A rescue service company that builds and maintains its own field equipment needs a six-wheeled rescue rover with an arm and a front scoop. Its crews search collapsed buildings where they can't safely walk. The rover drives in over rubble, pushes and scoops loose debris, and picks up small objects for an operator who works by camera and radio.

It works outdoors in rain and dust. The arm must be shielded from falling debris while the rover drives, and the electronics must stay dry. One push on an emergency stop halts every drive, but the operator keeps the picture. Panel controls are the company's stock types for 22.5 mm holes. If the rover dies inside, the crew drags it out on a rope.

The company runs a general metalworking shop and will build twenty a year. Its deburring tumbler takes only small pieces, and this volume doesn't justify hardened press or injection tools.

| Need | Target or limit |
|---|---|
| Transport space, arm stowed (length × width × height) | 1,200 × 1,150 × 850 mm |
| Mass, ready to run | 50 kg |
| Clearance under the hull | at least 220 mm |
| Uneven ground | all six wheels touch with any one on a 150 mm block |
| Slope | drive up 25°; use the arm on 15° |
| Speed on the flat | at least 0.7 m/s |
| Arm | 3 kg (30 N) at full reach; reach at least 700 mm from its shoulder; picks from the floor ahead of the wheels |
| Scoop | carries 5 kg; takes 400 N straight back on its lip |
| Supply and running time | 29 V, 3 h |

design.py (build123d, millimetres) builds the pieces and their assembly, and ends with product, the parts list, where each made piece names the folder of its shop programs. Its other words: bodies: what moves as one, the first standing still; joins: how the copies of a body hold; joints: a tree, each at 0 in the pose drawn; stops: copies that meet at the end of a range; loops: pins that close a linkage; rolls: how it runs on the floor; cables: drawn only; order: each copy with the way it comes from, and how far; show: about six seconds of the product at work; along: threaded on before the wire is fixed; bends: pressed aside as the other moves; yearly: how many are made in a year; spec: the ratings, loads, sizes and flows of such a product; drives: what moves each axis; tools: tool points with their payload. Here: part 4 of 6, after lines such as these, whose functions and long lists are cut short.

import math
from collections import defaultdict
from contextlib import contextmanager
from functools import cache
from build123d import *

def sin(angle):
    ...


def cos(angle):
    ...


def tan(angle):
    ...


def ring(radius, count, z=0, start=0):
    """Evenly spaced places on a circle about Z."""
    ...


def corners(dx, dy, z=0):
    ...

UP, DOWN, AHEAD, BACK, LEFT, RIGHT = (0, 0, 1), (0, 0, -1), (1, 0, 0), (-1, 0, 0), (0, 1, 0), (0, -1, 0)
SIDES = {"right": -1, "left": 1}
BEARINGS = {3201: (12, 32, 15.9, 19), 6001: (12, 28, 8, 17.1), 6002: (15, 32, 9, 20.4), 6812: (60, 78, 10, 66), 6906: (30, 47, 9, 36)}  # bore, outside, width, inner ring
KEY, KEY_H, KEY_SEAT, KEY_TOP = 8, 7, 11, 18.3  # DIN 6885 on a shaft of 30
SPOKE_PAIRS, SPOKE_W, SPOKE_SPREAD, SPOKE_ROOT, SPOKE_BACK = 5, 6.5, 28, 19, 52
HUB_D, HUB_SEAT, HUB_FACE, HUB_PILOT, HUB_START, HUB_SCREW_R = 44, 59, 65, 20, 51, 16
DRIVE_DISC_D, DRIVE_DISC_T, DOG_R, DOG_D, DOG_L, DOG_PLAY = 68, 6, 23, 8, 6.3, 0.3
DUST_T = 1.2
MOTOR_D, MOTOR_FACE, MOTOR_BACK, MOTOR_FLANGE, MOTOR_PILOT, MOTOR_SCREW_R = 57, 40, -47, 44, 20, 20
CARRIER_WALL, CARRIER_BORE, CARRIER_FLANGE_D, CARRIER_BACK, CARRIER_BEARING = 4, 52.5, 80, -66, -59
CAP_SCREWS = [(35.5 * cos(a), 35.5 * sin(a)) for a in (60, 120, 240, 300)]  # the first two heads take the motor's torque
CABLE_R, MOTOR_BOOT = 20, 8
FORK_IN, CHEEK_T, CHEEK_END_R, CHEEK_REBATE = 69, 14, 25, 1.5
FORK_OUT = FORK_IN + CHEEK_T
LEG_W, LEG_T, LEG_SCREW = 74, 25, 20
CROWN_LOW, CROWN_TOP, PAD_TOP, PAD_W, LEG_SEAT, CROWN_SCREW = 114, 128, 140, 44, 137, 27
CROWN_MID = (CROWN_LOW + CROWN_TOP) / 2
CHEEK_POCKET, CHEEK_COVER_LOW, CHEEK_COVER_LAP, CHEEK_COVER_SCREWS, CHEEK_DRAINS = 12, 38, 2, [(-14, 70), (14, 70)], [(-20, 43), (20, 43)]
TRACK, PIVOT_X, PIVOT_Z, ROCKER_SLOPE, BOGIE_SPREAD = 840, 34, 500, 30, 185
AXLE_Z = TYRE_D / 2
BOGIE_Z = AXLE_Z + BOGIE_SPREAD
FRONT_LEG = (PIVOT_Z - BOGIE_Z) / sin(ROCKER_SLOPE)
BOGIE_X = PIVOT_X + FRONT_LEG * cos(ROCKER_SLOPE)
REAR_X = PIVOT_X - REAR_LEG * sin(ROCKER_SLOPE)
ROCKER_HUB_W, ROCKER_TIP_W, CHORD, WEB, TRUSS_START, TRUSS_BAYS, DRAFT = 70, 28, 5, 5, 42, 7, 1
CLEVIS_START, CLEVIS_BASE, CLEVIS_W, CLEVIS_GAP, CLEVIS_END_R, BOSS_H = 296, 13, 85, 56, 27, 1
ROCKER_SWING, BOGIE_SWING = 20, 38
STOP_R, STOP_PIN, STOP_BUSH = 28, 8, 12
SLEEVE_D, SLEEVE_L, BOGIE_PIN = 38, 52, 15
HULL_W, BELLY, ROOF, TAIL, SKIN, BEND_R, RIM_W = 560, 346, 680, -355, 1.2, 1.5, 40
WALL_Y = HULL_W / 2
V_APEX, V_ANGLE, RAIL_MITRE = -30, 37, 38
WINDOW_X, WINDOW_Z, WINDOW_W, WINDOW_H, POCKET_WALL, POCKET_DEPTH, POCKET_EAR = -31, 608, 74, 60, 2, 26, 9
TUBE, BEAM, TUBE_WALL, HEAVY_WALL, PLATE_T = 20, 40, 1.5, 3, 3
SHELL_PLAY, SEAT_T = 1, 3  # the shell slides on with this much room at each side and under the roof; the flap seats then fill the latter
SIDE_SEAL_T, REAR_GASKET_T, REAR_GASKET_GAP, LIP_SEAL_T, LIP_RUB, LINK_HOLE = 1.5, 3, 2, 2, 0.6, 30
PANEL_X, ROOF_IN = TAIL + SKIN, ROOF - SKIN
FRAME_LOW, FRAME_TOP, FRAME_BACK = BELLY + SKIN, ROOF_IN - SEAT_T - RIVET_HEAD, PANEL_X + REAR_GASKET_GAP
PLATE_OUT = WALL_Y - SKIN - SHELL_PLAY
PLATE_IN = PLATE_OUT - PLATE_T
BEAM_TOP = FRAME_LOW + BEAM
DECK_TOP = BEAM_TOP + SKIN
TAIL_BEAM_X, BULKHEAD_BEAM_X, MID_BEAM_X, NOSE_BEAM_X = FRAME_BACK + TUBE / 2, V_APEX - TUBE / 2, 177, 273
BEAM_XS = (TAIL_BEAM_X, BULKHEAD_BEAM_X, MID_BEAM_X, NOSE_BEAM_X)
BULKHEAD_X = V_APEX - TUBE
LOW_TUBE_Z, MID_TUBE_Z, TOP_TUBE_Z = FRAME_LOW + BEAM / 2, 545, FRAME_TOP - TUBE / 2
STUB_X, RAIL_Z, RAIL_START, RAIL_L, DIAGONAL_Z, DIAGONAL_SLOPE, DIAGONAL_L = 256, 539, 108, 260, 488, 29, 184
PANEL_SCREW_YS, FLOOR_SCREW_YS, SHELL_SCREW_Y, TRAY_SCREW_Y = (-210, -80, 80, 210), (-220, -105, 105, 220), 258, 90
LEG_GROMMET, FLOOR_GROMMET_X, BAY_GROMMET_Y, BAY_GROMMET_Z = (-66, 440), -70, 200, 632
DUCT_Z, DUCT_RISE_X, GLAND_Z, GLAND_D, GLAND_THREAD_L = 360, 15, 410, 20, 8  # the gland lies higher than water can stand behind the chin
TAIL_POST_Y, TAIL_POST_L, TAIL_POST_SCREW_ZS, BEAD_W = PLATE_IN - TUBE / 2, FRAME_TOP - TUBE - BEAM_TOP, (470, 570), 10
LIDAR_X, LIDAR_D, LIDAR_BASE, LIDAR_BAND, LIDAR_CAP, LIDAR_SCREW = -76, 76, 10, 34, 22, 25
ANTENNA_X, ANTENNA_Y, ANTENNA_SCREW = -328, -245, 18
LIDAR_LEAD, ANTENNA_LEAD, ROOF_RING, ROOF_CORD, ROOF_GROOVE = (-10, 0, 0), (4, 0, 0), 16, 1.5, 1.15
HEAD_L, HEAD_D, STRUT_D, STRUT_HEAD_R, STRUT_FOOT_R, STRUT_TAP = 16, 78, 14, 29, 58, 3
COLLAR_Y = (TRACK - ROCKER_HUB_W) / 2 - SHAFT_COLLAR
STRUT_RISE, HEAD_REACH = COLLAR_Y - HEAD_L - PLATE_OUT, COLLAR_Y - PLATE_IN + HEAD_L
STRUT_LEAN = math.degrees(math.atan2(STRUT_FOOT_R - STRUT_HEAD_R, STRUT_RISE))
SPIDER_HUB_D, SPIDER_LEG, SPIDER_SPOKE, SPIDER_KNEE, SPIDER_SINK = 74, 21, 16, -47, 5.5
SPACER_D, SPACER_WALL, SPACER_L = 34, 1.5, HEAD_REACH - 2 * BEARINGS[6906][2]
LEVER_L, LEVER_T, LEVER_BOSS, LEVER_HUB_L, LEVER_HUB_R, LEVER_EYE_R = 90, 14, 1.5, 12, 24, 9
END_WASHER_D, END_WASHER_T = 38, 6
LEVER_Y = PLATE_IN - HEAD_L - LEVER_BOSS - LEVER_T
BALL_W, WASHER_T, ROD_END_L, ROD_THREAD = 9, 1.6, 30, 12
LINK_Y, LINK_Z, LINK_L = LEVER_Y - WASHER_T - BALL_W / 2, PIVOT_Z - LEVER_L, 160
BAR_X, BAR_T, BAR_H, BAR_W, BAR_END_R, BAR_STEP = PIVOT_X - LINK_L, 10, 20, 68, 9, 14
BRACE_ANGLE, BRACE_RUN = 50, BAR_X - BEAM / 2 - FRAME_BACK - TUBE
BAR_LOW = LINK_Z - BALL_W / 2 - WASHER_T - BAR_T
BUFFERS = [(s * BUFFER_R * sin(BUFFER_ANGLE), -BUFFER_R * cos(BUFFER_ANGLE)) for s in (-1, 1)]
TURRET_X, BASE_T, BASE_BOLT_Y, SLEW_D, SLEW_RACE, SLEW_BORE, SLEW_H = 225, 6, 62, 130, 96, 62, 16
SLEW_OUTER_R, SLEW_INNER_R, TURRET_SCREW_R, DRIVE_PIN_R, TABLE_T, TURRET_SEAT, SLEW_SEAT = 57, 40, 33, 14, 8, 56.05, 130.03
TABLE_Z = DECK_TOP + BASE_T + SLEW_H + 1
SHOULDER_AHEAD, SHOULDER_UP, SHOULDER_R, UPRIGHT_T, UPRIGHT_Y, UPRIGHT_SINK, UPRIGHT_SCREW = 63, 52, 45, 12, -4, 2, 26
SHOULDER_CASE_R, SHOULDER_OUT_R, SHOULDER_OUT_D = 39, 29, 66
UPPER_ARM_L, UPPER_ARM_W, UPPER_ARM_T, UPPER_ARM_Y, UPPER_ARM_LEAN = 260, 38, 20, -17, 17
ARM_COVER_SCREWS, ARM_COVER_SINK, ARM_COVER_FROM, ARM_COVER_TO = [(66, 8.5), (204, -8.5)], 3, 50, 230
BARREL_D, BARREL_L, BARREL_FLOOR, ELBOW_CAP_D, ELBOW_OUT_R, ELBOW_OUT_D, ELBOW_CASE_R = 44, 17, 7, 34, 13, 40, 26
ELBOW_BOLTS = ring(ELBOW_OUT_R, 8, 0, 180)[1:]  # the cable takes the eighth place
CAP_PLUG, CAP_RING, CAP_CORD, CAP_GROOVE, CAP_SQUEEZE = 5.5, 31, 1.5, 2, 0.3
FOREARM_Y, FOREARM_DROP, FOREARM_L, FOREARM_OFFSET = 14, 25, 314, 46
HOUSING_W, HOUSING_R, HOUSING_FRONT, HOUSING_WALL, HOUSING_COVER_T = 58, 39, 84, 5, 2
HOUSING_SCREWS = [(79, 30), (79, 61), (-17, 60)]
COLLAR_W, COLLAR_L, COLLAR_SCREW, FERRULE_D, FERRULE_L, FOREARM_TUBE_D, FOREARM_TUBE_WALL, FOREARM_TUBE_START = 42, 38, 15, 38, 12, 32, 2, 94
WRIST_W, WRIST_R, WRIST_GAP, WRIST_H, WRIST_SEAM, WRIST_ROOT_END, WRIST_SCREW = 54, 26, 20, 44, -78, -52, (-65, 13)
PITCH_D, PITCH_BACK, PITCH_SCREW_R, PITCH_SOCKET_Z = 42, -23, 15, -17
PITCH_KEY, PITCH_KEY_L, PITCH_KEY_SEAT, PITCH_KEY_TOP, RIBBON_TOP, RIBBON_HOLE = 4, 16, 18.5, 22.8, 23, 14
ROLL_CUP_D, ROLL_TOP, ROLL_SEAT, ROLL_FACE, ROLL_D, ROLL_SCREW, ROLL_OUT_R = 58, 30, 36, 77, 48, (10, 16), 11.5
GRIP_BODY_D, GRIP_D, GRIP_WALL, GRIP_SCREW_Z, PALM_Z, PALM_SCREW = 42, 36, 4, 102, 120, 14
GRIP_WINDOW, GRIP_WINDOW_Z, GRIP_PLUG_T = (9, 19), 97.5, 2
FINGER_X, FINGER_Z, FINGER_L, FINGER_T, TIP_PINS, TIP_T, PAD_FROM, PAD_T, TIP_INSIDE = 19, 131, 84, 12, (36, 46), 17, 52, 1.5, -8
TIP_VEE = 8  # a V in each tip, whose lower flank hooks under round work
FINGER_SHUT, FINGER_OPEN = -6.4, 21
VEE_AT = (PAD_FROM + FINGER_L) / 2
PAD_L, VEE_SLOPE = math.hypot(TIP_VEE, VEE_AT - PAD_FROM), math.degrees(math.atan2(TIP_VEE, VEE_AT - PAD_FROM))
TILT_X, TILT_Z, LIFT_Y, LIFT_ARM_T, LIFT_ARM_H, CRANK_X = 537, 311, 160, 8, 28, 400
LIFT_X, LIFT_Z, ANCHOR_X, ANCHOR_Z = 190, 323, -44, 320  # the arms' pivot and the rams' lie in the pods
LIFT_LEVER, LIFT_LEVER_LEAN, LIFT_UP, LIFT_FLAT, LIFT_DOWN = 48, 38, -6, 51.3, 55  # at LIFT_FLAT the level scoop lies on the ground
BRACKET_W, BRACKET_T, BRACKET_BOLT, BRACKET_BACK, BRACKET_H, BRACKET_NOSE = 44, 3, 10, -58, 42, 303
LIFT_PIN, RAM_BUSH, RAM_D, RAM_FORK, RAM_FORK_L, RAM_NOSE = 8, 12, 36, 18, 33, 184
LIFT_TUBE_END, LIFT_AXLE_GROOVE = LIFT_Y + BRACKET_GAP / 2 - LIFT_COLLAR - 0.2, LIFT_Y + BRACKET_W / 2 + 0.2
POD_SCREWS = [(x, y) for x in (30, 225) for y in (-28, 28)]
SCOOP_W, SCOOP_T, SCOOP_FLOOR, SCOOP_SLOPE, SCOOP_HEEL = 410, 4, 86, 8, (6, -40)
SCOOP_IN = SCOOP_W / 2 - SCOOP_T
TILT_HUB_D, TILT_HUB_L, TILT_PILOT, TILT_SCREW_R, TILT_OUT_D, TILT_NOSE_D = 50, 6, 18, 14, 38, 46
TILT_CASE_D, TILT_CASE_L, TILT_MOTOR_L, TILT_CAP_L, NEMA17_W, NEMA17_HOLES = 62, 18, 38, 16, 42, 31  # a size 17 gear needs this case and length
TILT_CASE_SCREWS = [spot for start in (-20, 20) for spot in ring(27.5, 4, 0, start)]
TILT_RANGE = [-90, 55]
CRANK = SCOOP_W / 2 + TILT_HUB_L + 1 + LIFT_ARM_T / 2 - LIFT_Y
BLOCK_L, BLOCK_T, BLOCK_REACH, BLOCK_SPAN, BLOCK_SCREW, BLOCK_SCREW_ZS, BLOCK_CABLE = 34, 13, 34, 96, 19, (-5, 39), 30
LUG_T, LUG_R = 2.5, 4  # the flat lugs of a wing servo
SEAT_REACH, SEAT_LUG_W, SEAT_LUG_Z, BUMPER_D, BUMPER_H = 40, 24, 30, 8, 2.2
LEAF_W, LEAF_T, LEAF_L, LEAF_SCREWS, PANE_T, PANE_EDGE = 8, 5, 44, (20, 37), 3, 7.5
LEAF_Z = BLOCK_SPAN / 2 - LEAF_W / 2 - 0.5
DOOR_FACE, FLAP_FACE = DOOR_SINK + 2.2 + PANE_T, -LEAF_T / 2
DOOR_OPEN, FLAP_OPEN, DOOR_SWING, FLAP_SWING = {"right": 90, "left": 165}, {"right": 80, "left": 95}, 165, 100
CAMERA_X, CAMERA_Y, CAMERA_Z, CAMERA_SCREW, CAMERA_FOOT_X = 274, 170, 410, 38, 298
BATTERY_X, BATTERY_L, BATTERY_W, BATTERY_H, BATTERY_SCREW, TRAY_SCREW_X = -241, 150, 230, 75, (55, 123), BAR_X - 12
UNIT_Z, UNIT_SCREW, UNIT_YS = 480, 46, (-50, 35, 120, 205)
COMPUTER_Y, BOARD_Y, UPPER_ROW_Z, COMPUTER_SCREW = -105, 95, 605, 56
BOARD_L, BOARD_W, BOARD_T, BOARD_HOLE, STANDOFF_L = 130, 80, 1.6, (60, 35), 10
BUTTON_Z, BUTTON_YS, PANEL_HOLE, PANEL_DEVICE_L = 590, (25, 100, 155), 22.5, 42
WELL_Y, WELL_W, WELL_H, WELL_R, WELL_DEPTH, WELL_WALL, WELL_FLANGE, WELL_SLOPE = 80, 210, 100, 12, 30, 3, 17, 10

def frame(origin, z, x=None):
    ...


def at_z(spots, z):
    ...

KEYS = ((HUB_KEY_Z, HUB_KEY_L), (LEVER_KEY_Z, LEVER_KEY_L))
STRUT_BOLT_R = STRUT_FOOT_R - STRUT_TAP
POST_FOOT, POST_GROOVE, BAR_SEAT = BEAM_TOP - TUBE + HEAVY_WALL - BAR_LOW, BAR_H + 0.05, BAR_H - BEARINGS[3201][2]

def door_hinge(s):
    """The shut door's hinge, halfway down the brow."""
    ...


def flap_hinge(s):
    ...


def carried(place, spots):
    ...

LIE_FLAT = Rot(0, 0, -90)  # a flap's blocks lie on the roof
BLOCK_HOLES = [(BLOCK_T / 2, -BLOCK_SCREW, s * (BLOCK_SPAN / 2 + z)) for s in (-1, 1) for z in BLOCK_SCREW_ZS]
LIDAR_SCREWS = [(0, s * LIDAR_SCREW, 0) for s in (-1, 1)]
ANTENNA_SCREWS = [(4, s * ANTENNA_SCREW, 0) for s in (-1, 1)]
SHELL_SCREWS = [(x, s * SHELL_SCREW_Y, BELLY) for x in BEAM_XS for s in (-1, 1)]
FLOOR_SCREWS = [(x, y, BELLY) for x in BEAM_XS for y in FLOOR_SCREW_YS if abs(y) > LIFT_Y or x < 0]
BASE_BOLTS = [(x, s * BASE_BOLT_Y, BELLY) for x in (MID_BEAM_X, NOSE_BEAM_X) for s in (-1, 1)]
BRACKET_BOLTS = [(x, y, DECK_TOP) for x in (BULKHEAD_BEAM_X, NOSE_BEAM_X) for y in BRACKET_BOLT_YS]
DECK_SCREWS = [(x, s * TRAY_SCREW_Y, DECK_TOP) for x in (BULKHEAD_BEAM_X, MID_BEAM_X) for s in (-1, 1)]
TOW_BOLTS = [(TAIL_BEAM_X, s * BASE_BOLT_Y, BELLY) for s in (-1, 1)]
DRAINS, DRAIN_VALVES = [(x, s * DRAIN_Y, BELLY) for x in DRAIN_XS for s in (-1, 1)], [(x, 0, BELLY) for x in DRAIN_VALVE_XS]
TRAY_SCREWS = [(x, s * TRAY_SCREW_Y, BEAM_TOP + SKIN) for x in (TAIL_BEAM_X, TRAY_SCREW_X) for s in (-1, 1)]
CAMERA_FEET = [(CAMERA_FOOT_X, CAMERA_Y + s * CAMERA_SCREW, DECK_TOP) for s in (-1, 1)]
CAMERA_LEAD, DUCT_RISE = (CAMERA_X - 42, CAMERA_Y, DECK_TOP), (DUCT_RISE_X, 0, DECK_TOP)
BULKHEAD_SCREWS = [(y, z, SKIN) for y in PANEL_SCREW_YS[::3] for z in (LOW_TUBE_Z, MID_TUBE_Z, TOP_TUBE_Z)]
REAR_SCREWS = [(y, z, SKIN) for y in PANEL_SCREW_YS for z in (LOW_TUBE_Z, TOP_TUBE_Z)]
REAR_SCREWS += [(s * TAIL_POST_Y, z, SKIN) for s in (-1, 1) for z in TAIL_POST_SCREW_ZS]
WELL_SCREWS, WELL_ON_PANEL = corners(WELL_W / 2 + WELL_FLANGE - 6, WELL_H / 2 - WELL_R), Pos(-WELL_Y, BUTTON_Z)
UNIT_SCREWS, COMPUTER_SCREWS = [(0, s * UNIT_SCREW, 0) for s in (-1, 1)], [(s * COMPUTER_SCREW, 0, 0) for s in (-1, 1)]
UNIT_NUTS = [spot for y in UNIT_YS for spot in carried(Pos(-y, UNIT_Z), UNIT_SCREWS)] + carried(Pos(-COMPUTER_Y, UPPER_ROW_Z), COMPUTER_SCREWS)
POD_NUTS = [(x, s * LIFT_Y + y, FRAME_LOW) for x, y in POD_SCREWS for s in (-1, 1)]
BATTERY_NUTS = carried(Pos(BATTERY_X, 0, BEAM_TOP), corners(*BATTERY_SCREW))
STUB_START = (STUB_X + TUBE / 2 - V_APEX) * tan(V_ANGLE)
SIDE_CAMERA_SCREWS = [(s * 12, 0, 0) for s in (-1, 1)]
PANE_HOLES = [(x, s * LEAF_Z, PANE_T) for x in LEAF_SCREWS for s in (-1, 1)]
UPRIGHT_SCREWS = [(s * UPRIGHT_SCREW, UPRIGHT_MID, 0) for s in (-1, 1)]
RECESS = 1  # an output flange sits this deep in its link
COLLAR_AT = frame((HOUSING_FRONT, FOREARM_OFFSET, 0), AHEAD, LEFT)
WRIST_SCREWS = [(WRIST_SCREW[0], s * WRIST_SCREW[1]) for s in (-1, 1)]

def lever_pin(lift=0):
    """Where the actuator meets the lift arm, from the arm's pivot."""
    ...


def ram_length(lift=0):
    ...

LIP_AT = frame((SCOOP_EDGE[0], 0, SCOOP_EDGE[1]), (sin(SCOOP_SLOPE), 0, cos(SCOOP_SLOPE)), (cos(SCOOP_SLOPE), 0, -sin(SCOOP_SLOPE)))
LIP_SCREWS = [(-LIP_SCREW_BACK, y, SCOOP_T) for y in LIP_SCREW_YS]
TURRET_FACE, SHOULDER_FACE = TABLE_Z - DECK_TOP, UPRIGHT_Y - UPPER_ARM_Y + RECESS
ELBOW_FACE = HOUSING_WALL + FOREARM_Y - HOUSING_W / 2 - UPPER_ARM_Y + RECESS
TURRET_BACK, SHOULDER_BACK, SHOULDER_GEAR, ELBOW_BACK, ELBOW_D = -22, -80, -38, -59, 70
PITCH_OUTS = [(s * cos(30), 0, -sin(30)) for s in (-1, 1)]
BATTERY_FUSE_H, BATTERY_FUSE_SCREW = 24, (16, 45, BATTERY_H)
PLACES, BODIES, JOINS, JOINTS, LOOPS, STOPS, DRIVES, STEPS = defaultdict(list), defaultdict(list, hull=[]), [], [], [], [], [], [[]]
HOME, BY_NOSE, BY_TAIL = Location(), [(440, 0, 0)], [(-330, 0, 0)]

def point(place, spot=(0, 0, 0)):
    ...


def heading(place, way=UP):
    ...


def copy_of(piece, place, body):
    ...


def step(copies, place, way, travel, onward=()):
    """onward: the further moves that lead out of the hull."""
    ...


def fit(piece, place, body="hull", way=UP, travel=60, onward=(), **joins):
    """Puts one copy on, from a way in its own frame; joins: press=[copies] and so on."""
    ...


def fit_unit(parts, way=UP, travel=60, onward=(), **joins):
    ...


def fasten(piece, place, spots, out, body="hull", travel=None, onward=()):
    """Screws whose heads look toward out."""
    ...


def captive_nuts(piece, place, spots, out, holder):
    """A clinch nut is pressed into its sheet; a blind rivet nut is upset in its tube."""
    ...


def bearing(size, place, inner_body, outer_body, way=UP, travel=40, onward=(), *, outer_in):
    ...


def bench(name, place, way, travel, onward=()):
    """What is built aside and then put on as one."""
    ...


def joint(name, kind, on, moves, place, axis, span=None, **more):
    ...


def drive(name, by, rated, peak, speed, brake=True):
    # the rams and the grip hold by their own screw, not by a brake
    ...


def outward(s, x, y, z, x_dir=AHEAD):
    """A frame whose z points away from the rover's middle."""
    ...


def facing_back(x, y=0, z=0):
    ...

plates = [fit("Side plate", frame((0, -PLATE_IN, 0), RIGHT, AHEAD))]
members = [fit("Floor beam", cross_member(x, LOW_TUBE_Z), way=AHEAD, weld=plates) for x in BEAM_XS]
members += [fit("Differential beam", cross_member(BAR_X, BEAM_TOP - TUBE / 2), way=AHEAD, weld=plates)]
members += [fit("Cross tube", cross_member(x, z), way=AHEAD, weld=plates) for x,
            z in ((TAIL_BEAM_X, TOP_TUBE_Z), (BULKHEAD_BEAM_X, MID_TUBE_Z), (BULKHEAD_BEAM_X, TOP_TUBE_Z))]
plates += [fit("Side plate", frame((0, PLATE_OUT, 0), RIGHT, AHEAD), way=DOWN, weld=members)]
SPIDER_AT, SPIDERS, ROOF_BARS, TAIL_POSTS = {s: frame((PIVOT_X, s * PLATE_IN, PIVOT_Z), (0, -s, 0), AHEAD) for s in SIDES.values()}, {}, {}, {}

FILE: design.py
for plate, (side, s) in zip(plates, SIDES.items()):
    rail_y = s * (PLATE_IN - TUBE / 2)
    fit("Nose rail", frame((RAIL_START, rail_y, RAIL_Z), RIGHT, AHEAD), way=(0, 0, s), weld=[plate])
    SPIDERS[s] = fit(f"{side.capitalize()} spider", SPIDER_AT[s], weld=[plate, members[1], members[-2]])
    fit("Diagonal", frame((RAIL_START, rail_y, DIAGONAL_Z), RIGHT, (cos(DIAGONAL_SLOPE), 0, -sin(DIAGONAL_SLOPE))), way=(0, 0, s), weld=[plate, SPIDERS[s]])
    stub = fit("Corner stub", frame((STUB_X + TUBE / 2, s * STUB_START, TOP_TUBE_Z), (0, 0, s), (0, s, 0)), way=(0, 0, s), weld=[plate])
    ROOF_BARS[s] = fit("Roof bar", frame((V_APEX, s * TUBE / 2 / cos(V_ANGLE), TOP_TUBE_Z), (0, 0, s), (cos(V_ANGLE), s * sin(V_ANGLE), 0)), way=(0, 0, s),
                       weld=[members[-1], stub])
    corner = (FRAME_BACK + TUBE, s * (PLATE_IN - 0.5 - TUBE / 2 / cos(BRACE_ANGLE)), BEAM_TOP - TUBE / 2)
    fit("Brace", frame(corner, (0, 0, -s), (cos(BRACE_ANGLE), -s * sin(BRACE_ANGLE), 0)), way=(0, 0, -s), weld=[members[0], members[4]])
    TAIL_POSTS[s] = fit("Tail post", frame((TAIL_BEAM_X, s * TAIL_POST_Y, BEAM_TOP), BACK, UP), weld=[plate, members[0], members[5]])

BULKHEAD_AT, REAR_AT = facing_back(BULKHEAD_X), facing_back(PANEL_X)
for x, beam in zip(BEAM_XS, members):
    captive_nuts("Rivet nut", HOME, [(x, y, FRAME_LOW) for at, y, _ in SHELL_SCREWS + FLOOR_SCREWS if at == x], DOWN, beam)
    if x < NOSE_BEAM_X:
        captive_nuts("Rivet nut", HOME, [(x, s * TRAY_SCREW_Y, BEAM_TOP) for s in (-1, 1)], UP, beam)
captive_nuts("Long rivet nut", HOME, at_z(TRAY_SCREWS[2:], BEAM_TOP), UP, members[4])
for panel, screws, tubes in ((facing_back(FRAME_BACK), REAR_SCREWS, {LOW_TUBE_Z: 0, TOP_TUBE_Z: 5}),
                             (BULKHEAD_AT, BULKHEAD_SCREWS, {LOW_TUBE_Z: 1, MID_TUBE_Z: 6, TOP_TUBE_Z: 7})):
    for z, k in tubes.items():
        captive_nuts("Rivet nut", panel, [(y, z, 0) for y, at, _ in screws if at == z], UP, members[k])
for s, roof_bar in ROOF_BARS.items():
    captive_nuts("Roof rivet nut", HOME, at_z(carried(flap_hinge(s) * LIE_FLAT, BLOCK_HOLES), FRAME_TOP), UP, roof_bar)
for s, tail_post in TAIL_POSTS.items():
    captive_nuts("Rivet nut", HOME, [(FRAME_BACK, s * TAIL_POST_Y, z) for z in TAIL_POST_SCREW_ZS], BACK, tail_post)
fasten("Crush sleeve", HOME, at_z(BRACKET_BOLTS + BASE_BOLTS + TOW_BOLTS, FRAME_LOW + TUBE_WALL), UP, travel=45)

for side, s in SIDES.items():
    pocket_at = outward(s, WINDOW_X, PLATE_OUT - POCKET_DEPTH, WINDOW_Z)
    with bench(f"{side} camera", pocket_at, DOWN, 30, BY_TAIL):
        fit("Camera pocket", pocket_at, glue=[plates[s > 0]])
        fit("Side camera", pocket_at, way=DOWN, travel=25)
        fasten("Button screw M3x8", pocket_at, at_z(SIDE_CAMERA_SCREWS, POCKET_WALL), UP, travel=40)
BOARD_AT = facing_back(BULKHEAD_X - STANDOFF_L, BOARD_Y, UPPER_ROW_Z)
with bench("bulkhead", HOME, BACK, 40, [(0, 0, 340)]):
    bulkhead = fit("Bulkhead", BULKHEAD_AT)
    captive_nuts("Clinch nut M4", BULKHEAD_AT, UNIT_NUTS, DOWN, bulkhead)
    for spot in corners(*BOARD_HOLE, -STANDOFF_L):
        fit("Standoff", BOARD_AT * Pos(*spot), travel=20, press=[bulkhead])
    fit("Bulkhead gasket", BULKHEAD_AT * Pos(0, 0, SKIN), travel=20, glue=[bulkhead])
fasten("Button screw M4x10", BULKHEAD_AT, BULKHEAD_SCREWS, UP)
for s in SIDES.values():
    fit("Floor grommet", facing_back(BULKHEAD_X - SKIN, s * BAY_GROMMET_Y, BAY_GROMMET_Z), travel=12, snap=[bulkhead])
fit("Bulkhead gland", frame((BULKHEAD_X, 0, GLAND_Z), AHEAD, LEFT), travel=20)
fit("Gland nut", facing_back(BULKHEAD_X - SKIN, 0, GLAND_Z), travel=15)
fit("Duct bush", facing_back(MID_BEAM_X - TUBE / 2, 0, DUCT_Z), travel=30, snap=[members[2]])
with bench("deck", HOME, AHEAD, 440):
    deck = fit("Deck", HOME)
    captive_nuts("Clinch nut M4", HOME, at_z(CAMERA_FEET, BEAM_TOP), DOWN, deck)
for spot in (CAMERA_LEAD, DUCT_RISE):
    fit("Grommet", Pos(*spot), travel=8, snap=[deck])
fasten("Button screw M4x10", HOME, DECK_SCREWS, UP)
with bench("battery tray", HOME, UP, 30):
    captive_nuts("Clinch nut M4", HOME, BATTERY_NUTS, DOWN, fit("Battery tray", HOME))
fasten("Button screw M4x12", HOME, TRAY_SCREWS, UP)

BAR_AT = frame((BAR_X, 0, BAR_LOW), UP, LEFT)
post = fit("Differential post", BAR_AT, travel=45)
with bench("differential bar", BAR_AT, UP, 33):
    bar = fit("Differential bar", BAR_AT, "differential bar")
    bearing(3201, BAR_AT * Pos(0, 0, BAR_SEAT), "hull", "differential bar", outer_in=bar)
fit("Post clip", BAR_AT * Pos(0, 0, POST_GROOVE + 0.02), way=BACK, travel=25, snap=[post])
fit("Lock nut", frame((BAR_X, 0, BEAM_TOP - TUBE), DOWN), travel=30)

for plate, s in zip(plates, SIDES.values()):
    fit("Side seal", frame((0, s * PLATE_OUT + SIDE_SEAL_T * (s > 0), 0), RIGHT, AHEAD), way=(0, 0, -s), travel=10, glue=[plate])
# The belly's two seams, its seat on the tail's beam and the four corners at the bulkhead get the same sealant as the tail, which is not drawn there
with bench("shell", HOME, DOWN, 0.5, [(760, 0, 0)]):
    shell = fit("Hull shell", HOME)
    for s in SIDES.values():
        captive_nuts("Clinch nut M3", door_hinge(s), [(x + SKIN, y, z) for x, y, z in BLOCK_HOLES], AHEAD, shell)
fasten("Button screw M4x10", HOME, SHELL_SCREWS, DOWN)
bead = copy_of("Tail bead", facing_back(FRAME_BACK), "hull")
STEPS[-1].append({"put": [bead], "in_place": "poured"})
JOINS += [[bead, other, "glue"] for other in (shell, members[5], *plates)]
with bench("floor", HOME, DOWN, 80):
    floor = fit("Floor pan", HOME)
    captive_nuts("Clinch nut M4", HOME, POD_NUTS, UP, floor)
fasten("Button screw M4x10", HOME, FLOOR_SCREWS, DOWN)
for s in SIDES.values():
    fit("Leg grommet", outward(s, LEG_GROMMET[0], WALL_Y, LEG_GROMMET[1]), travel=12, snap=[shell])
    fit("Floor grommet", frame((FLOOR_GROMMET_X, s * LIFT_Y, BELLY), DOWN, AHEAD), travel=12, snap=[floor])
for spot in DRAIN_VALVES:
    fit("Drain valve", frame(spot, DOWN, AHEAD), travel=12, snap=[floor])
fit("Tow eye", HOME, way=DOWN, travel=20)
fasten("Cap screw M6x50", HOME, at_z(TOW_BOLTS, BEAM_TOP + SKIN), UP)


def axle_frame(s, x, leg_angle):
    """A wheel's frame; the leg rises from the axle at that angle from ahead."""
    return outward(s, x, TRACK / 2, AXLE_Z, Vector(cos(leg_angle), 0, sin(leg_angle)).cross(Vector(0, s, 0)))


def crown_on_leg(axle, body):
    place = axle * frame((0, 0, 0), LEFT, AHEAD)
    fit("Fork crown", place, body, DOWN, 20)
    fasten("Cap screw M8x25", place, [(k * LEG_SCREW, 0, CROWN_TOP - 3) for k in (-1, 1)], DOWN, body)


def wheel_in_fork(name, axle, body, phase):
    turning = axle * Rot(0, 0, phase)
    inner, outer = axle * frame((0, 0, -FORK_IN), DOWN, BACK), axle * Pos(0, 0, FORK_IN)
    cheek_screws = [(k * CROWN_SCREW, CROWN_MID, CHEEK_T) for k in (-1, 1)]
    with bench(f"{name} inner cheek", inner, UP, 20):  # the wheel lies beside it while its lead is laid in
        fit("Inner cheek", inner, body)
        fit("Cheek cover", inner, body, DOWN, 10)
        fasten("Button screw M3x6", inner, at_z(CHEEK_COVER_SCREWS, 0), DOWN, body)
    fasten("Sunk screw M5x25", inner, cheek_screws, UP, body)
    with bench(name, axle, UP, 200):
        carrier = fit("Motor carrier", axle, body)
        motor = fit_unit([("Wheel motor", axle, body), ("Wheel motor shaft", turning, name)], UP, 20)
        fasten("Button screw M4x12", axle, ring(MOTOR_SCREW_R, 4, MOTOR_BACK - CARRIER_WALL, 45), DOWN, body, 35)
        cap = fit("Carrier cap", axle, body, DOWN, 15)
        fit("Split grommet", axle * Pos(0, CABLE_R, -FORK_IN), body, DOWN, 40, press=[cap])
        fasten("Cap screw M4x8", axle, at_z(CAP_SCREWS, -FORK_IN), DOWN, body)
        with bench(f"{name} rim", axle, UP, 130):
            rim = fit("Rim", turning, name)
            fit("Wheel hub", turning, name, travel=30)
            fit("Dust disc", turning * Pos(0, 0, SPOKE_BACK - DUST_T), name, DOWN, 120)
            fasten("Cap screw M5x14", turning, ring(HUB_SCREW_R, SPOKE_PAIRS, SPOKE_BACK - DUST_T), DOWN, name, 130)
            fit("Drive disc", turning * Pos(0, 0, SPOKE_BACK - DUST_T - DRIVE_DISC_T), name, DOWN, 120)
            with bench(f"{name} tyre", axle, DOWN, 135):
                foam = fit("Tyre foam", turning, name, glue=[rim])
                tyre = fit("Tyre", turning, name, DOWN, 135, glue=[rim], overmould=[foam])
            inner_disc = fit("Inner disc", turning, name, DOWN, 20, glue=[rim])
            standing = bearing(6812, axle * Pos(0, 0, CARRIER_BEARING), body, name, DOWN, 20, outer_in=inner_disc)
        JOINS.append([standing, carrier, "glue"])  # with retaining compound of the kind that comes apart
    fit("Axle nut", inner * Pos(0, 0, CHEEK_T), body, travel=30)
    with bench(f"{name} cheek", axle, UP, 40):
        cheek = fit("Outer cheek", outer, body)
        bearing(6001, outer, name, body, DOWN, 20, outer_in=cheek)
    fasten("Sunk screw M5x25", outer, cheek_screws, UP, body)
    fit("Axle nut", turning * Pos(0, 0, FORK_OUT + 0.5), name, travel=30)
    joint(name, "hinge", body, name, axle, LEFT)
    drive(name, motor, 11, 22, 456)
    WHEELS.append([name, tyre])


WHEELS, AXLES, BENDS = [], {}, []
FRONT_LEG_WAY = (cos(ROCKER_SLOPE), 0, -sin(ROCKER_SLOPE))
ROCKER_AT = {s: frame((PIVOT_X, s * TRACK / 2, PIVOT_Z), LEFT, FRONT_LEG_WAY) for s in SIDES.values()}
BOGIE_AT = {s: frame((BOGIE_X, s * TRACK / 2, BOGIE_Z), LEFT, (cos(45), 0, -sin(45))) for s in SIDES.values()}
joint("differential", "hinge", "hull", "differential bar", BAR_AT, UP, [-7, 7], holds_by="load")
for side, s in SIDES.items():
    rocker, bogie_body, link, hand = f"{side} rocker", f"{side} bogie", f"{side} link", side.capitalize()
    head_at, spider_at = outward(s, PIVOT_X, COLLAR_Y, PIVOT_Z), SPIDER_AT[s]
    with bench(f"{side} pivot bracket", head_at, UP, 30):
        head = fit("Pivot head", head_at)
        for angle in (0, 120, 240):
            foot = head_at * Rot(0, 0, angle) * Pos(STRUT_FOOT_R, 0, -HEAD_L - STRUT_RISE) * Rot(0, -STRUT_LEAN, 0)
            fit("Pivot strut", foot, way=(cos(STRUT_LEAN), 0, -sin(STRUT_LEAN)), travel=30)
        fasten("Sunk screw M5x25", head_at, ring(STRUT_HEAD_R + STRUT_TAP, 3), UP)
        bearing(6906, head_at * Pos(0, 0, -HEAD_REACH), rocker, "hull", DOWN, 25, outer_in=head)
        fit("Bearing spacer", head_at * Pos(0, 0, -BEARINGS[6906][2] - SPACER_L), rocker, travel=125)
        bearing(6906, head_at * Pos(0, 0, -BEARINGS[6906][2]), rocker, "hull", travel=25, outer_in=head)
    fasten("Cap screw M5x25", spider_at, ring(STRUT_BOLT_R, 3, HEAD_L - SPIDER_SINK), UP, travel=70, onward=BY_NOSE)
    pins = [fit("Hard dowel 8x32", spider_at * Pos(x, s * z), travel=70, onward=BY_NOSE, press=[SPIDERS[s]]) for x, z in BUFFERS]
    buffers = [fit("Buffer", spider_at * Pos(x, s * z, HEAD_L), travel=54, onward=BY_NOSE, glue=[pin]) for (x, z), pin in zip(BUFFERS, pins)]

    shaft_at = outward(s, PIVOT_X, COLLAR_Y, PIVOT_Z, FRONT_LEG_WAY)
    shaft = fit("Rocker shaft", shaft_at, rocker, travel=175)
    for middle, length in KEYS:
        fit(f"Key {KEY}x{KEY_H}x{length}", shaft_at * frame((KEY_SEAT, 0, middle), AHEAD, UP), rocker, travel=12,
            onward=[(0, -s * 40, 0), *BY_NOSE] * (middle < 0), press=[shaft])
    lever_at = outward(s, PIVOT_X, LEVER_Y, PIVOT_Z, DOWN)
    lever = fit(f"{hand} lever", lever_at, rocker, DOWN, 50, BY_NOSE)
    fit("End washer", lever_at * Pos(0, 0, -LEVER_HUB_L - END_WASHER_T), rocker, DOWN, 30, BY_NOSE)
    fasten("Cap screw M6x20", lever_at, [(0, 0, -LEVER_HUB_L - END_WASHER_T)], DOWN, rocker, 40, BY_NOSE)

    front_eye, rear_eye = outward(s, PIVOT_X, LINK_Y, LINK_Z, BACK), Pos(BAR_X, s * LINK_Y, LINK_Z)
    fit("Washer M6", front_eye * Pos(0, 0, BALL_W / 2), rocker, DOWN, 10)
    fit("Washer M6", rear_eye * Pos(0, 0, -BALL_W / 2 - WASHER_T), "differential bar", travel=10)
    with bench(link, HOME, (0, -s, 1), 2, [(-100, 0, 0), (0, 0, 20), *BY_TAIL]):
        tie_rod = fit("Tie rod", rear_eye * frame((ROD_END_L - ROD_THREAD, 0, 0), BACK), link)
        for eye, holder in ((front_eye, rocker), (rear_eye, "differential bar")):
            fit("Thin nut", eye * frame((ROD_END_L, 0, 0), AHEAD), link, DOWN, 25)
            fit_unit([("Rod end", eye, link), ("Rod end ball", eye, holder)], BACK, 25)
    fasten("Cap screw M6x20", front_eye, [(0, 0, -BALL_W / 2)], DOWN, rocker)
    fasten("Cap screw M6x20", rear_eye, [(0, 0, BALL_W / 2)], UP, "differential bar")
    for turn in (0, 180):
        lip = fit("Link seal", facing_back(BULKHEAD_X - SKIN - LIP_SEAL_T / 2, s * LINK_Y, LINK_Z) * Rot(0, turn, 0), way=(0, 0, cos(turn)), travel=12,
                  onward=[(0, -4 * cos(turn), 0), (0, 0, 50)], glue=[bulkhead])
        BENDS.append([lip, tie_rod])

    AXLES[s] = [(f"{side} rear wheel", axle_frame(s, REAR_X, 90 - ROCKER_SLOPE), rocker),
                (f"{side} middle wheel", axle_frame(s, BOGIE_X - BOGIE_SPREAD, 45), bogie_body),
                (f"{side} front wheel", axle_frame(s, BOGIE_X + BOGIE_SPREAD, 135), bogie_body)]
    pin_at = frame(BOGIE_AT[s].position, (0, -s, 0), AHEAD)
    stop_at = ROCKER_AT[s] * Pos(FRONT_LEG - STOP_R, 0, 0)
    with bench(f"{side} legs", shaft_at, UP, 110):
        casting = fit("Rocker", ROCKER_AT[s], rocker)
        with bench(bogie_body, ROCKER_AT[s], AHEAD, 90):
            plate = fit(f"{hand} bogie", BOGIE_AT[s], bogie_body)
            sleeve = fit("Bogie sleeve", pin_at, bogie_body, press=[plate])
            bearing(6002, pin_at * Pos(0, 0, -SLEEVE_L / 2), rocker, bogie_body, DOWN, 20, outer_in=sleeve)
            fit("Bogie spacer", pin_at * Pos(0, 0, BEARINGS[6002][2] - SLEEVE_L / 2), rocker)
            bearing(6002, pin_at * Pos(0, 0, SLEEVE_L / 2 - BEARINGS[6002][2]), rocker, bogie_body, UP, 20, outer_in=sleeve)
            stop = fit("Stop bush", stop_at * Pos(0, 0, -LEG_T / 2 - 3), rocker, travel=45)
        for z in (-CLEVIS_GAP / 2, SLEEVE_L / 2):
            fit("Thrust ring", pin_at * Pos(0, 0, z), rocker, AHEAD, 50)
        fit("Bogie pin", pin_at, rocker, travel=125)
        fit("Hard dowel 8x80", stop_at * Pos(0, 0, -40), rocker, travel=95, press=[casting, stop])
        for way in (UP, DOWN):
            fit("Pivot nut", pin_at * frame(Vector(way) * CLEVIS_W / 2, way, AHEAD), rocker, travel=35)
        for _, axle, body in AXLES[s]:
            crown_on_leg(axle, body)
    fit("Pivot nut", outward(s, PIVOT_X, (TRACK + ROCKER_HUB_W) / 2, PIVOT_Z), rocker, travel=35)

    joint(rocker, "hinge", "hull", rocker, ROCKER_AT[s], LEFT, [-ROCKER_SWING, ROCKER_SWING], holds_by="load")
    joint(bogie_body, "hinge", rocker, bogie_body, BOGIE_AT[s], LEFT, [-BOGIE_SWING, BOGIE_SWING], holds_by="load")
    joint(link, "ball", rocker, link, front_eye, (0, s, 0), {"tilt": [-8, 8], "lean": [-8, 8], "turn": [-25, 25]})
    LOOPS.append({"between": [link, "differential bar"], "type": "ball", "at": point(rear_eye), "axis": list(UP)})
    STOPS += [{"joint": rocker, "at": k * ROCKER_SWING, "between": [lever, buffer]} for k, buffer in zip((1, -1), buffers)]
    STOPS += [{"joint": bogie_body, "at": k * BOGIE_SWING, "between": [plate, stop]} for k in (-1, 1)]
    for (name, axle, body), phase in zip(AXLES[s], (20, 10, 28)):
        wheel_in_fork(name, axle, body, phase)

# Arm
BASE_AT, TABLE_AT = Pos(TURRET_X, 0, DECK_TOP), Pos(TURRET_X, 0, TABLE_Z)
SHOULDER_AT = TABLE_AT * frame((SHOULDER_AHEAD, UPRIGHT_Y, SHOULDER_UP), RIGHT, AHEAD)
UPPER_ARM_AT = SHOULDER_AT * Pos(0, 0, UPRIGHT_Y - UPPER_ARM_Y) * Rot(0, 0, 90 - UPPER_ARM_LEAN)
FOREARM_AT = UPPER_ARM_AT * Pos(UPPER_ARM_L, 0, UPPER_ARM_Y - FOREARM_Y) * Rot(0, 0, UPPER_ARM_LEAN - 90 - FOREARM_DROP)
ELBOW_AT = FOREARM_AT * Pos(0, 0, HOUSING_W / 2 - HOUSING_WALL)
WRIST_AT = FOREARM_AT * Pos(FOREARM_L, FOREARM_OFFSET)
TOOL_AT = frame(WRIST_AT.position, DOWN, AHEAD)

with bench("turret", HOME, UP, 50):
    fit("Arm base", BASE_AT)
    turret = fit_unit([("Turret actuator", BASE_AT, "hull"), ("Turret output", BASE_AT, "turret")], DOWN, 35)
    fasten("Sunk screw M3x12", BASE_AT, ring(TURRET_SCREW_R, 6, BASE_T, 30), UP)
    fit_unit([("Slewing ring", BASE_AT * Pos(0, 0, BASE_T), "hull"), ("Slewing race", BASE_AT * Pos(0, 0, BASE_T), "turret")], travel=30)
    fasten("Cap screw M5x16", BASE_AT, ring(SLEW_OUTER_R, 6, BASE_T + SLEW_H - 5.5, 30), UP)
    with bench("turntable", HOME, UP, 20):
        table = fit("Turntable", TABLE_AT, "turret")
        fit("Split grommet", TABLE_AT, "turret", DOWN, 15, press=[table])
        for spot in ring(DRIVE_PIN_R, 2, TABLE_T - 14):
            fit("Dowel 5x14", TABLE_AT * Pos(*spot), "turret", DOWN, 15, press=[table])
        fit("Shoulder upright", SHOULDER_AT, "turret", LEFT, 15)
        fasten("Sunk screw M5x16", TABLE_AT, UPRIGHT_SCREWS, DOWN, "turret")
    fasten("Button screw M5x16", TABLE_AT, ring(SLEW_INNER_R, 4, TABLE_T, 45), UP, "turret")
    shoulder = fit_unit([("Shoulder actuator", SHOULDER_AT, "turret"), ("Shoulder output", UPPER_ARM_AT * Pos(0, 0, RECESS - SHOULDER_FACE), "upper arm")],
                        DOWN, 25)
    fasten("Cap screw M4x50", SHOULDER_AT, ring(SHOULDER_CASE_R, 6, SHOULDER_GEAR), DOWN, "turret", 100)
fasten("Washer M6", HOME, BASE_BOLTS, DOWN, travel=10)
fasten("Button screw M6x50", HOME, at_z(BASE_BOLTS, BELLY - WASHER_T), DOWN)
with bench("upper arm", UPPER_ARM_AT, UP, 12):
    upper_arm = fit("Upper arm", UPPER_ARM_AT, "upper arm")
    fit("Arm cover", UPPER_ARM_AT * Pos(0, 0, ARM_COVER_SINK - SKIN), "upper arm", DOWN, 10)
    fasten("Button screw M3x6", UPPER_ARM_AT, at_z(ARM_COVER_SCREWS, ARM_COVER_SINK - SKIN), DOWN, "upper arm")
fasten("Cap screw M4x25", UPPER_ARM_AT, ring(SHOULDER_OUT_R, 12, UPPER_ARM_T - 2, 15), UP, "upper arm")
BARREL_AT = UPPER_ARM_AT * Pos(UPPER_ARM_L, 0, UPPER_ARM_T)
with bench("forearm", FOREARM_AT, DOWN, 15):
    fit("Elbow housing", FOREARM_AT, "forearm")
    elbow = fit_unit([("Elbow actuator", ELBOW_AT, "forearm"), ("Elbow output", UPPER_ARM_AT * Pos(UPPER_ARM_L, 0, RECESS - ELBOW_FACE), "upper arm")],
                     DOWN, 70)
    fasten("Sunk screw M3x12", FOREARM_AT, ring(ELBOW_CASE_R, 6, HOUSING_W / 2), UP, "forearm")
    cover_at = FOREARM_AT * Pos(0, 0, -HOUSING_W / 2 - HOUSING_COVER_T)
    fit("Elbow cover", cover_at, "forearm", DOWN, 15)
    fasten("Button screw M3x8", cover_at, at_z(HOUSING_SCREWS, 0), DOWN, "forearm")
    collar = fit("Forearm collar", FOREARM_AT * COLLAR_AT, "forearm", travel=10)
    fasten("Cap screw M4x30", FOREARM_AT * COLLAR_AT, corners(COLLAR_SCREW, COLLAR_SCREW, 22), UP, "forearm", 55)
    tube = fit("Forearm tube", FOREARM_AT * COLLAR_AT * Pos(0, 0, FOREARM_TUBE_START - HOUSING_FRONT), "forearm", travel=40, glue=[collar])
    fit("Wrist root", WRIST_AT, "forearm", AHEAD, 30, glue=[tube])
barrel = fit("Elbow barrel", BARREL_AT, "upper arm", travel=10)
fasten("Cap screw M4x35", BARREL_AT, at_z(ELBOW_BOLTS, BARREL_FLOOR), UP, "upper arm", 55)
for name, mouth, holder in (("elbow cap", BARREL_AT * Pos(0, 0, BARREL_L), barrel), ("shoulder cap", UPPER_ARM_AT * Pos(0, 0, UPPER_ARM_T), upper_arm)):
    with bench(name, mouth, UP, 12):
        fit("Elbow cap", mouth, "upper arm")
        fit("Cap ring", mouth * Pos(0, 0, -CAP_PLUG / 2), "upper arm", DOWN, 8, press=[holder])

with bench("wrist", HOME, DOWN, 60):
    fit("Wrist tongue", TOOL_AT, "wrist")
    roll = fit_unit([("Roll actuator", TOOL_AT, "wrist"), ("Roll output", TOOL_AT, "gripper")], travel=50)
    fasten("Sunk screw M3x12", TOOL_AT, corners(*ROLL_SCREW, ROLL_TOP), DOWN, "wrist")
    with bench("pitch unit", WRIST_AT, DOWN, 45):
        pitch = fit_unit([("Pitch actuator", WRIST_AT, "forearm"), ("Pitch barrel", TOOL_AT, "wrist")])
        fit(f"Key {PITCH_KEY}x{PITCH_KEY}x{PITCH_KEY_L}", TOOL_AT * frame((0, 0, -PITCH_KEY_SEAT), DOWN, LEFT), "wrist", travel=10, press=pitch[1:])
    for out in PITCH_OUTS:
        fasten("Sunk screw M3x10", TOOL_AT, [Vector(out) * WRIST_R], out, "wrist")
for name, place in (("Left wrist cheek", WRIST_AT * Rot(180, 0, 0)), ("Right wrist cheek", WRIST_AT)):
    fit(name, place, "forearm", travel=25)
    fasten("Sunk screw M4x25", place, at_z(WRIST_SCREWS, WRIST_W / 2), UP, "forearm")
fasten("Sunk screw M3x10", WRIST_AT, ring(PITCH_SCREW_R, 3, -WRIST_W / 2), DOWN, "forearm")
gripper_body = fit("Gripper body", TOOL_AT, "gripper", travel=10)
fasten("Sunk screw M3x10", TOOL_AT, ring(ROLL_OUT_R, 4, ROLL_FACE + GRIP_WALL, 45), UP, "gripper", 60)
grip = fit_unit([("Grip actuator", TOOL_AT, "gripper"), ("Grip rod", TOOL_AT, "grip rod")], travel=45)
for s in (-1, 1):
    fasten("Sunk screw M3x8", TOOL_AT, [(s * GRIP_BODY_D / 2, 0, GRIP_SCREW_Z)], (s, 0, 0), "gripper")
fit("Window plug", TOOL_AT * frame((0, GRIP_D / 2 + 0.3 + GRIP_PLUG_T, 0), RIGHT, AHEAD), "gripper", DOWN, 10, press=[gripper_body])
fit("Hard dowel 3x10", TOOL_AT * frame((0, -5, FINGER_Z), LEFT), "grip rod", travel=15, press=grip[1:])
palm = fit("Palm", TOOL_AT, "gripper", travel=25)
fasten("Sunk screw M3x8", TOOL_AT, [(0, s * PALM_SCREW, PALM_Z + 3) for s in (-1, 1)], UP, "gripper", 30)
for name, turn in (("front finger", 0), ("rear finger", 180)):
    finger_at = TOOL_AT * Rot(0, 0, turn) * frame((FINGER_X, 0, FINGER_Z), RIGHT, AHEAD)
    with bench(name, finger_at, AHEAD, 40):
        finger = fit("Finger link", finger_at, name)
        tip = fit("Fingertip", finger_at, name, LEFT, 25, glue=[finger])
        for y in TIP_PINS:
            fit("Dowel 3x16", finger_at * Pos(0, y, -8), name, travel=25, press=[finger])
        for k in (-1, 1):
            flank = frame((TIP_INSIDE + TIP_VEE, VEE_AT, 0), (-cos(VEE_SLOPE), -k * sin(VEE_SLOPE), 0), (-sin(VEE_SLOPE), k * cos(VEE_SLOPE), 0))
            fit("Finger pad", finger_at * flank, name, travel=3, onward=[(0, 20, 0)], glue=[tip])
    fit("Hard dowel 4x18", finger_at * Pos(0, 0, -9), "gripper", travel=30, press=[palm])
    joint(name, "hinge", "gripper", name, finger_at, heading(finger_at, DOWN), [FINGER_SHUT, FINGER_OPEN])
    LOOPS.append({"between": [name, "grip rod"], "type": "slot", "at": point(TOOL_AT, (0, 0, FINGER_Z)), "axis": list(LEFT), "along": list(AHEAD)})

joint("turret", "hinge", "hull", "turret", TABLE_AT, UP, [-60, 60])
joint("shoulder", "hinge", "turret", "upper arm", SHOULDER_AT, LEFT, [-80, 75])
joint("elbow", "hinge", "upper arm", "forearm", ELBOW_AT, LEFT, [-100, 70])
joint("wrist pitch", "hinge", "forearm", "wrist", WRIST_AT, LEFT, [FOREARM_DROP - 180, FOREARM_DROP])
joint("wrist roll", "hinge", "wrist", "gripper", TOOL_AT * Pos(0, 0, ROLL_FACE), DOWN)
joint("grip", "slide", "gripper", "grip rod", TOOL_AT * Pos(0, 0, PALM_Z), DOWN, [FINGER_X * tan(FINGER_SHUT), FINGER_X * tan(FINGER_OPEN)])
for name, by, rated, peak, speed in (("turret", turret, 15, 34, 30), ("shoulder", shoulder, 42, 80, 30), ("elbow", elbow, 26, 60, 30),
                                     ("wrist pitch", pitch, 8, 11, 60), ("wrist roll", roll, 3, 4.8, 60), ("grip", grip, 600, 750, 4)):
    drive(name, by, rated, peak, speed)

# Scoop
SCOOP_AT, LIFT_AT = Pos(TILT_X, 0, TILT_Z), outward(1, LIFT_X, 0, LIFT_Z)
RAM_WAY = Vector(LIFT_X + lever_pin()[0] - ANCHOR_X, 0, LIFT_Z + lever_pin()[1] - ANCHOR_Z).normalized()
RAM_AT = {s: frame((ANCHOR_X, s * LIFT_Y, ANCHOR_Z), RAM_WAY, Vector(LEFT).cross(RAM_WAY)) for s in SIDES.values()}


def clipped_pin(piece, place, grip, body, **joins):
    pin = fit(piece, place, body, **joins)
    fit("Pin clip", place * Pos(0, 0, -grip - 0.95), body, BACK, 15, snap=[pin])


joint("lift", "hinge", "hull", "lift arms", LIFT_AT, LEFT, [LIFT_UP, LIFT_DOWN])
with bench("lift", HOME, DOWN, 80):
    tube = fit("Lift tube", LIFT_AT * Pos(0, 0, -LIFT_TUBE_END), "lift arms")
    for side, s in SIDES.items():
        ram, rod = f"{side} ram", f"{side} ram rod"
        lever = fit(f"{side.capitalize()} lift arm", Pos(LIFT_X, s * LIFT_Y, LIFT_Z), "lift arms", (0, s, 0), 30, weld=[tube])
        fit("Lift bush", outward(s, LIFT_X, LIFT_TUBE_END, LIFT_Z), "lift arms", travel=25, glue=[tube])
        eye_at = outward(s, LIFT_X + lever_pin()[0], LIFT_Y, LIFT_Z + lever_pin()[1])
        fit("Ram bush", eye_at * Pos(0, 0, -LIFT_ARM_T / 2), "lift arms", travel=20, press=[lever])
        actuator = fit_unit([("Lift actuator", RAM_AT[s], ram), ("Lift rod", RAM_AT[s], rod)], DOWN, 40)
        clipped_pin("Ram pin", eye_at * Pos(0, 0, RAM_FORK / 2), RAM_FORK, rod)
        with bench(f"{side} lift bracket", HOME, UP, 60):
            bracket = fit(f"{side.capitalize()} lift bracket", Pos(0, s * LIFT_Y, BELLY))
            captive_nuts("Clinch nut M6", HOME, [(x, y, BELLY - BRACKET_T) for x, y, _ in BRACKET_BOLTS if y * s > 0], DOWN, bracket)
            for k in (-1, 1):
                fit("Guide button", frame((BRACKET_NOSE, s * LIFT_Y + k * BRACKET_W / 2, TILT_Z), (0, k, 0)), travel=25, glue=[bracket])
        clipped_pin("Lift pin", outward(s, ANCHOR_X, LIFT_Y + BRACKET_W / 2, ANCHOR_Z), BRACKET_W, "hull", press=[bracket])
        joint(f"{side} ram swing", "hinge", "hull", ram, RAM_AT[s], LEFT, [-2, 5])
        joint(ram, "slide", ram, rod, RAM_AT[s], RAM_WAY, [ram_length(lift) - ram_length() for lift in (LIFT_DOWN, LIFT_UP)])
        LOOPS.append({"between": [rod, "lift arms"], "at": point(eye_at), "axis": list(LEFT)})
        drive(ram, actuator, 1500, 1800, 8)
    axle = fit("Lift axle", LIFT_AT, travel=380)
    for s in SIDES.values():
        fit("Axle clip", outward(s, LIFT_X, LIFT_AXLE_GROOVE + 0.05, LIFT_Z), way=BACK, travel=20, snap=[axle])
fasten("Cap screw M6x50", HOME, BRACKET_BOLTS, UP)
for s in SIDES.values():
    pod_at = Pos(0, s * LIFT_Y, BELLY)
    fit("Belly pod", pod_at, way=DOWN, travel=80)
    fasten("Button screw M4x8", pod_at, at_z(POD_SCREWS, -3), DOWN, travel=85)

with bench("scoop", HOME, AHEAD, 100):
    pan = fit("Scoop pan", SCOOP_AT, "scoop")
    sides = [fit("Scoop side", SCOOP_AT * frame((0, SCOOP_W / 2 if s > 0 else -SCOOP_IN, 0), RIGHT, AHEAD), "scoop", (0, 0, -s), 15, weld=[pan])
             for s in SIDES.values()]
    for plate, s in zip(sides, SIDES.values()):
        fit("Tilt hub", SCOOP_AT * outward(s, 0, SCOOP_W / 2, 0), "scoop", travel=15, glue=[plate])
    fit("Scoop lip", SCOOP_AT * LIP_AT, "scoop", DOWN, 15)
    fasten("Sunk screw M4x8", SCOOP_AT * LIP_AT, LIP_SCREWS, UP, "scoop")
    fit("Scoop mat", SCOOP_AT * LIP_AT * Pos(0, 0, SCOOP_T), "scoop", AHEAD, 100, glue=[pan])
TILT_AT = {s: SCOOP_AT * outward(s, 0, LIFT_Y + CRANK + LIFT_ARM_T / 2, 0) for s in SIDES.values()}
for s in SIDES.values():
    motor = fit_unit([("Tilt motor", TILT_AT[s], "lift arms"), ("Tilt shaft", TILT_AT[s], "scoop"), ("Tilt motor cap", TILT_AT[s], "lift arms")], travel=20)
    fasten("Cap screw M3x25", TILT_AT[s], at_z(TILT_CASE_SCREWS, TILT_CASE_L), UP, "lift arms", 85)
    fasten("Button screw M5x16", SCOOP_AT * outward(s, 0, SCOOP_W / 2, 0), ring(TILT_SCREW_R, 6, -SCOOP_T), DOWN, "scoop")
    if s < 0:
        drive("scoop tilt", motor, 48, 58, 15)  # the left motor gives half of this
joint("scoop tilt", "hinge", "lift arms", "scoop", SCOOP_AT, LEFT, TILT_RANGE)

# Sensors and covers
STOWED = {"shoulder": -79, "elbow": 68, "wrist pitch": 11}  # the covers shut only over the stowed arm
CAMERA_AT, LIDAR_AT, ANTENNA_AT = Pos(CAMERA_X, CAMERA_Y, CAMERA_Z), Pos(LIDAR_X, 0, ROOF), Pos(ANTENNA_X, ANTENNA_Y, ROOF)
with bench("depth camera", HOME, UP, 30):
    fit("Camera bracket", CAMERA_AT)
    fit("Depth camera", CAMERA_AT, travel=10)
    fasten("Button screw M3x8", CAMERA_AT, [(0, s * CAMERA_SCREW, -2) for s in (-1, 1)], DOWN)
fasten("Button screw M4x6", HOME, at_z(CAMERA_FEET, DECK_TOP + 2), UP)
for place, lead in ((LIDAR_AT, LIDAR_LEAD), (ANTENNA_AT, ANTENNA_LEAD)):
    fit("Roof ring", place * Pos(*lead) * Pos(0, 0, ROOF_GROOVE / 2), travel=10)
fit_unit([(name, LIDAR_AT, "hull") for name in ("Lidar base", "Lidar window", "Lidar cap")], travel=15)
fasten("Button screw M4x8", LIDAR_AT, at_z(LIDAR_SCREWS, -SKIN), DOWN, travel=40, onward=BY_TAIL)
fit_unit([(name, ANTENNA_AT, "hull") for name in ("Antenna base", "Antenna blade")], travel=15)
fasten("Cap screw M3x10", ANTENNA_AT, at_z(ANTENNA_SCREWS, 4), UP, travel=40)
fasten("Antenna nut", ANTENNA_AT, at_z(ANTENNA_SCREWS, -SKIN), DOWN, travel=40, onward=[(0, 20, 0), *BY_TAIL])


def hang_cover(name, hinge, blocks, opened, swing, leaf, pane, pane_at):
    moved = hinge * Rot(0, 0, opened)
    with bench(f"{name} servo", blocks, BACK, 20):
        horn_at = moved * Pos(0, 0, -LEAF_Z - LEAF_W / 2)
        servo = fit_unit([("Cover servo", blocks * Pos(0, 0, -BLOCK_SPAN / 2), "hull"), ("Servo shaft", horn_at, name)])
        fit("Servo horn", horn_at, name, travel=10)
        fit(f"Driven {leaf.lower()}", moved * Pos(0, 0, -LEAF_Z), name, travel=15)
        fasten("Button screw M3x8", horn_at, [(0, 0, LEAF_W)], UP, name)
    with bench(f"{name} idler", blocks, BACK, 20):
        fit("Hinge pin", moved * Pos(0, 0, BLOCK_SPAN / 2), name)
        fit(leaf, moved * Pos(0, 0, LEAF_Z), name, DOWN, 15)
        fit("Hinge block", blocks * Pos(0, 0, BLOCK_SPAN / 2), travel=20)
    face, length = (DOOR_FACE, 6) if leaf == "Door leaf" else (FLAP_FACE, 16)
    fasten(f"Button screw M3x{length}", blocks, [(x - LUG_T, y, z) for x, y, z in BLOCK_HOLES], BACK)
    copy = copy_of(pane, moved * pane_at, name)
    step([copy], moved, RIGHT, 10)
    fasten("Button screw M3x8", moved, [(x, face - PANE_T, z) for x, z, _ in PANE_HOLES], RIGHT, name)
    joint(name, "hinge", "hull", name, hinge, heading(hinge), [-opened, swing - opened], after=STOWED)
    drive(name, servo, 0.4, 1.1, 30, brake=False)  # a door's weight asks 0.25 N m


for side, s in SIDES.items():
    seat_at = flap_hinge(s) * frame((0, ROOF_IN - SEAT_T - ROOF - BLOCK_T / 2, 0), LEFT, AHEAD)
    with bench(f"{side} flap seat", seat_at, AHEAD, 30):
        seat = fit("Flap seat", seat_at)
        for z in (-SEAT_LUG_Z, SEAT_LUG_Z):
            fit("Flap bumper", seat_at * frame((SEAT_REACH - 6, z, SEAT_T), DOWN), way=DOWN, travel=10, glue=[seat])
    hang_cover(f"{side} door", door_hinge(s), door_hinge(s), DOOR_OPEN[side], DOOR_SWING, "Door leaf", "Nose door", frame((0, DOOR_FACE, 0), RIGHT, AHEAD))
    hang_cover(f"{side} flap", flap_hinge(s), flap_hinge(s) * LIE_FLAT, FLAP_OPEN[side], FLAP_SWING, "Flap leaf", "Roof flap",
               frame((0, FLAP_FACE - PANE_T * (s > 0), 0), (0, s, 0), AHEAD))

# Electrics, through the open tail
UNIT_X = BULKHEAD_X - SKIN
for name, y in zip(["Wheel fuse block", "Scoop driver", "Fuse block", "Contactor"], UNIT_YS):
    fit(name, facing_back(UNIT_X, y, UNIT_Z), travel=320)
    fasten("Button screw M4x6", facing_back(UNIT_X - 2, y, UNIT_Z), UNIT_SCREWS, UP, travel=60)
fit("Computer", facing_back(UNIT_X, COMPUTER_Y, UPPER_ROW_Z), travel=320)
fasten("Button screw M4x6", facing_back(UNIT_X - 2, COMPUTER_Y, UPPER_ROW_Z), COMPUTER_SCREWS, UP, travel=60)
fit("Control board", BOARD_AT, travel=320)
fasten("Button screw M3x6", BOARD_AT, corners(*BOARD_HOLE, BOARD_T), UP)
BATTERY_AT = Pos(BATTERY_X, 0, BEAM_TOP + SKIN)
fit("Battery", BATTERY_AT, travel=20, onward=BY_TAIL)
fasten("Button screw M4x6", BATTERY_AT, corners(*BATTERY_SCREW, 2), UP, travel=90)
fit("Battery fuse", BATTERY_AT, travel=15, onward=BY_TAIL)
fasten("Button screw M4x8", BATTERY_AT * Pos(0, 0, 2), [BATTERY_FUSE_SCREW], UP, travel=40)
WELL_AT, WELL_X = REAR_AT * WELL_ON_PANEL * Pos(0, 0, SKIN), TAIL + WELL_DEPTH
with bench("rear panel", HOME, BACK, 90):
    panel = fit("Rear panel", REAR_AT)
    captive_nuts("Clinch nut M4", WELL_AT, at_z(WELL_SCREWS, -SKIN), DOWN, panel)
    fit("Rear gasket", REAR_AT, way=DOWN, glue=[panel])
    fit("Switch well", WELL_AT, glue=[panel])  # it is bedded in the tail's sealant
    fasten("Button screw M4x8", WELL_AT, at_z(WELL_SCREWS, WELL_WALL), UP)
    for name, y in zip(("Stop button", "Main switch", "Charging socket"), BUTTON_YS):
        fit(name, facing_back(WELL_X, y, BUTTON_Z))
        fit("Panel nut", frame((WELL_X + WELL_WALL, y, BUTTON_Z), AHEAD))
fasten("Button screw M4x12", REAR_AT, REAR_SCREWS, UP)

# ---------------------------------------------------------------- wiring
# Battery rail, 29 V, 10 mm2: the pack (80 A), a 70 A fuse on its terminal, the main switch, and the fuse block with its return bar.
#   The charging socket goes by 1.5 mm2 to a 10 A fuse on the pack's charging terminal.
# Logic rail, 29 V, always on: computer and control board, on a 3 A way each. The board's first converter gives 5 V to its controller.
#   A time-lag fuse of 2 A (about 7 A2s) and a pulse resistor of 0.68 ohm lie at the board's input: switching on passes 36 A and 0.25 A2s at most.
#   A second resistor spares the stop button's contact.
# Drive rail, 29 V, behind the contactor (80 A). Each of its cables has two power cores and a CAN pair:
#   the wheels' fuse block (50 A way, 6 mm2), and from there each wheel (10 A way, 0.75 mm2); its motor has its own driver, brake output and encoder, and draws 4.2 A, at most 8.5
#   the scoop driver (10 A way, 1.5 mm2): two rams (2 A each) with their limit switches and encoders, two tilt motors (1.7 A) with their brakes and absolute encoders
#   the turret actuator (3 A way, 0.25 mm2); the shoulder actuator (10 A way, 0.75 mm2), and from there the elbow, whose outlet is fused at 3 A for pitch, roll and grip (0.25 mm2);
#   each has its own driver and encoders, and all but the grip a brake with its output. Slip rings in the pitch and the roll unit take all four cores across those joints.
#   Wheels and scoop at their peak draw 60 A, and the logic 2; the arm works only while the rover stands.
#   In a skid turn each wheel's driver limits its slip, and the bogies' wheels their torque, so that no bogie rears.
# Stop rail, 29 V 1 A, behind the stop button: the contactor's coil, which the control board also switches, and the board's second converter, 5 V 3 A for the four cover servos.
#   So the button cuts every drive by its own contact: the brakes fall in, and the covers go limp.
# The computer feeds and reads the lidar, the three cameras and the antenna, and has a serial line to the control board.
# Cable ties hold the runs to the rockers' webs, the lift arms and one another; they are not drawn
CABLES, CABLE_BEND, LANE_X, LANE_PITCH = [], 3.5, -116, 8
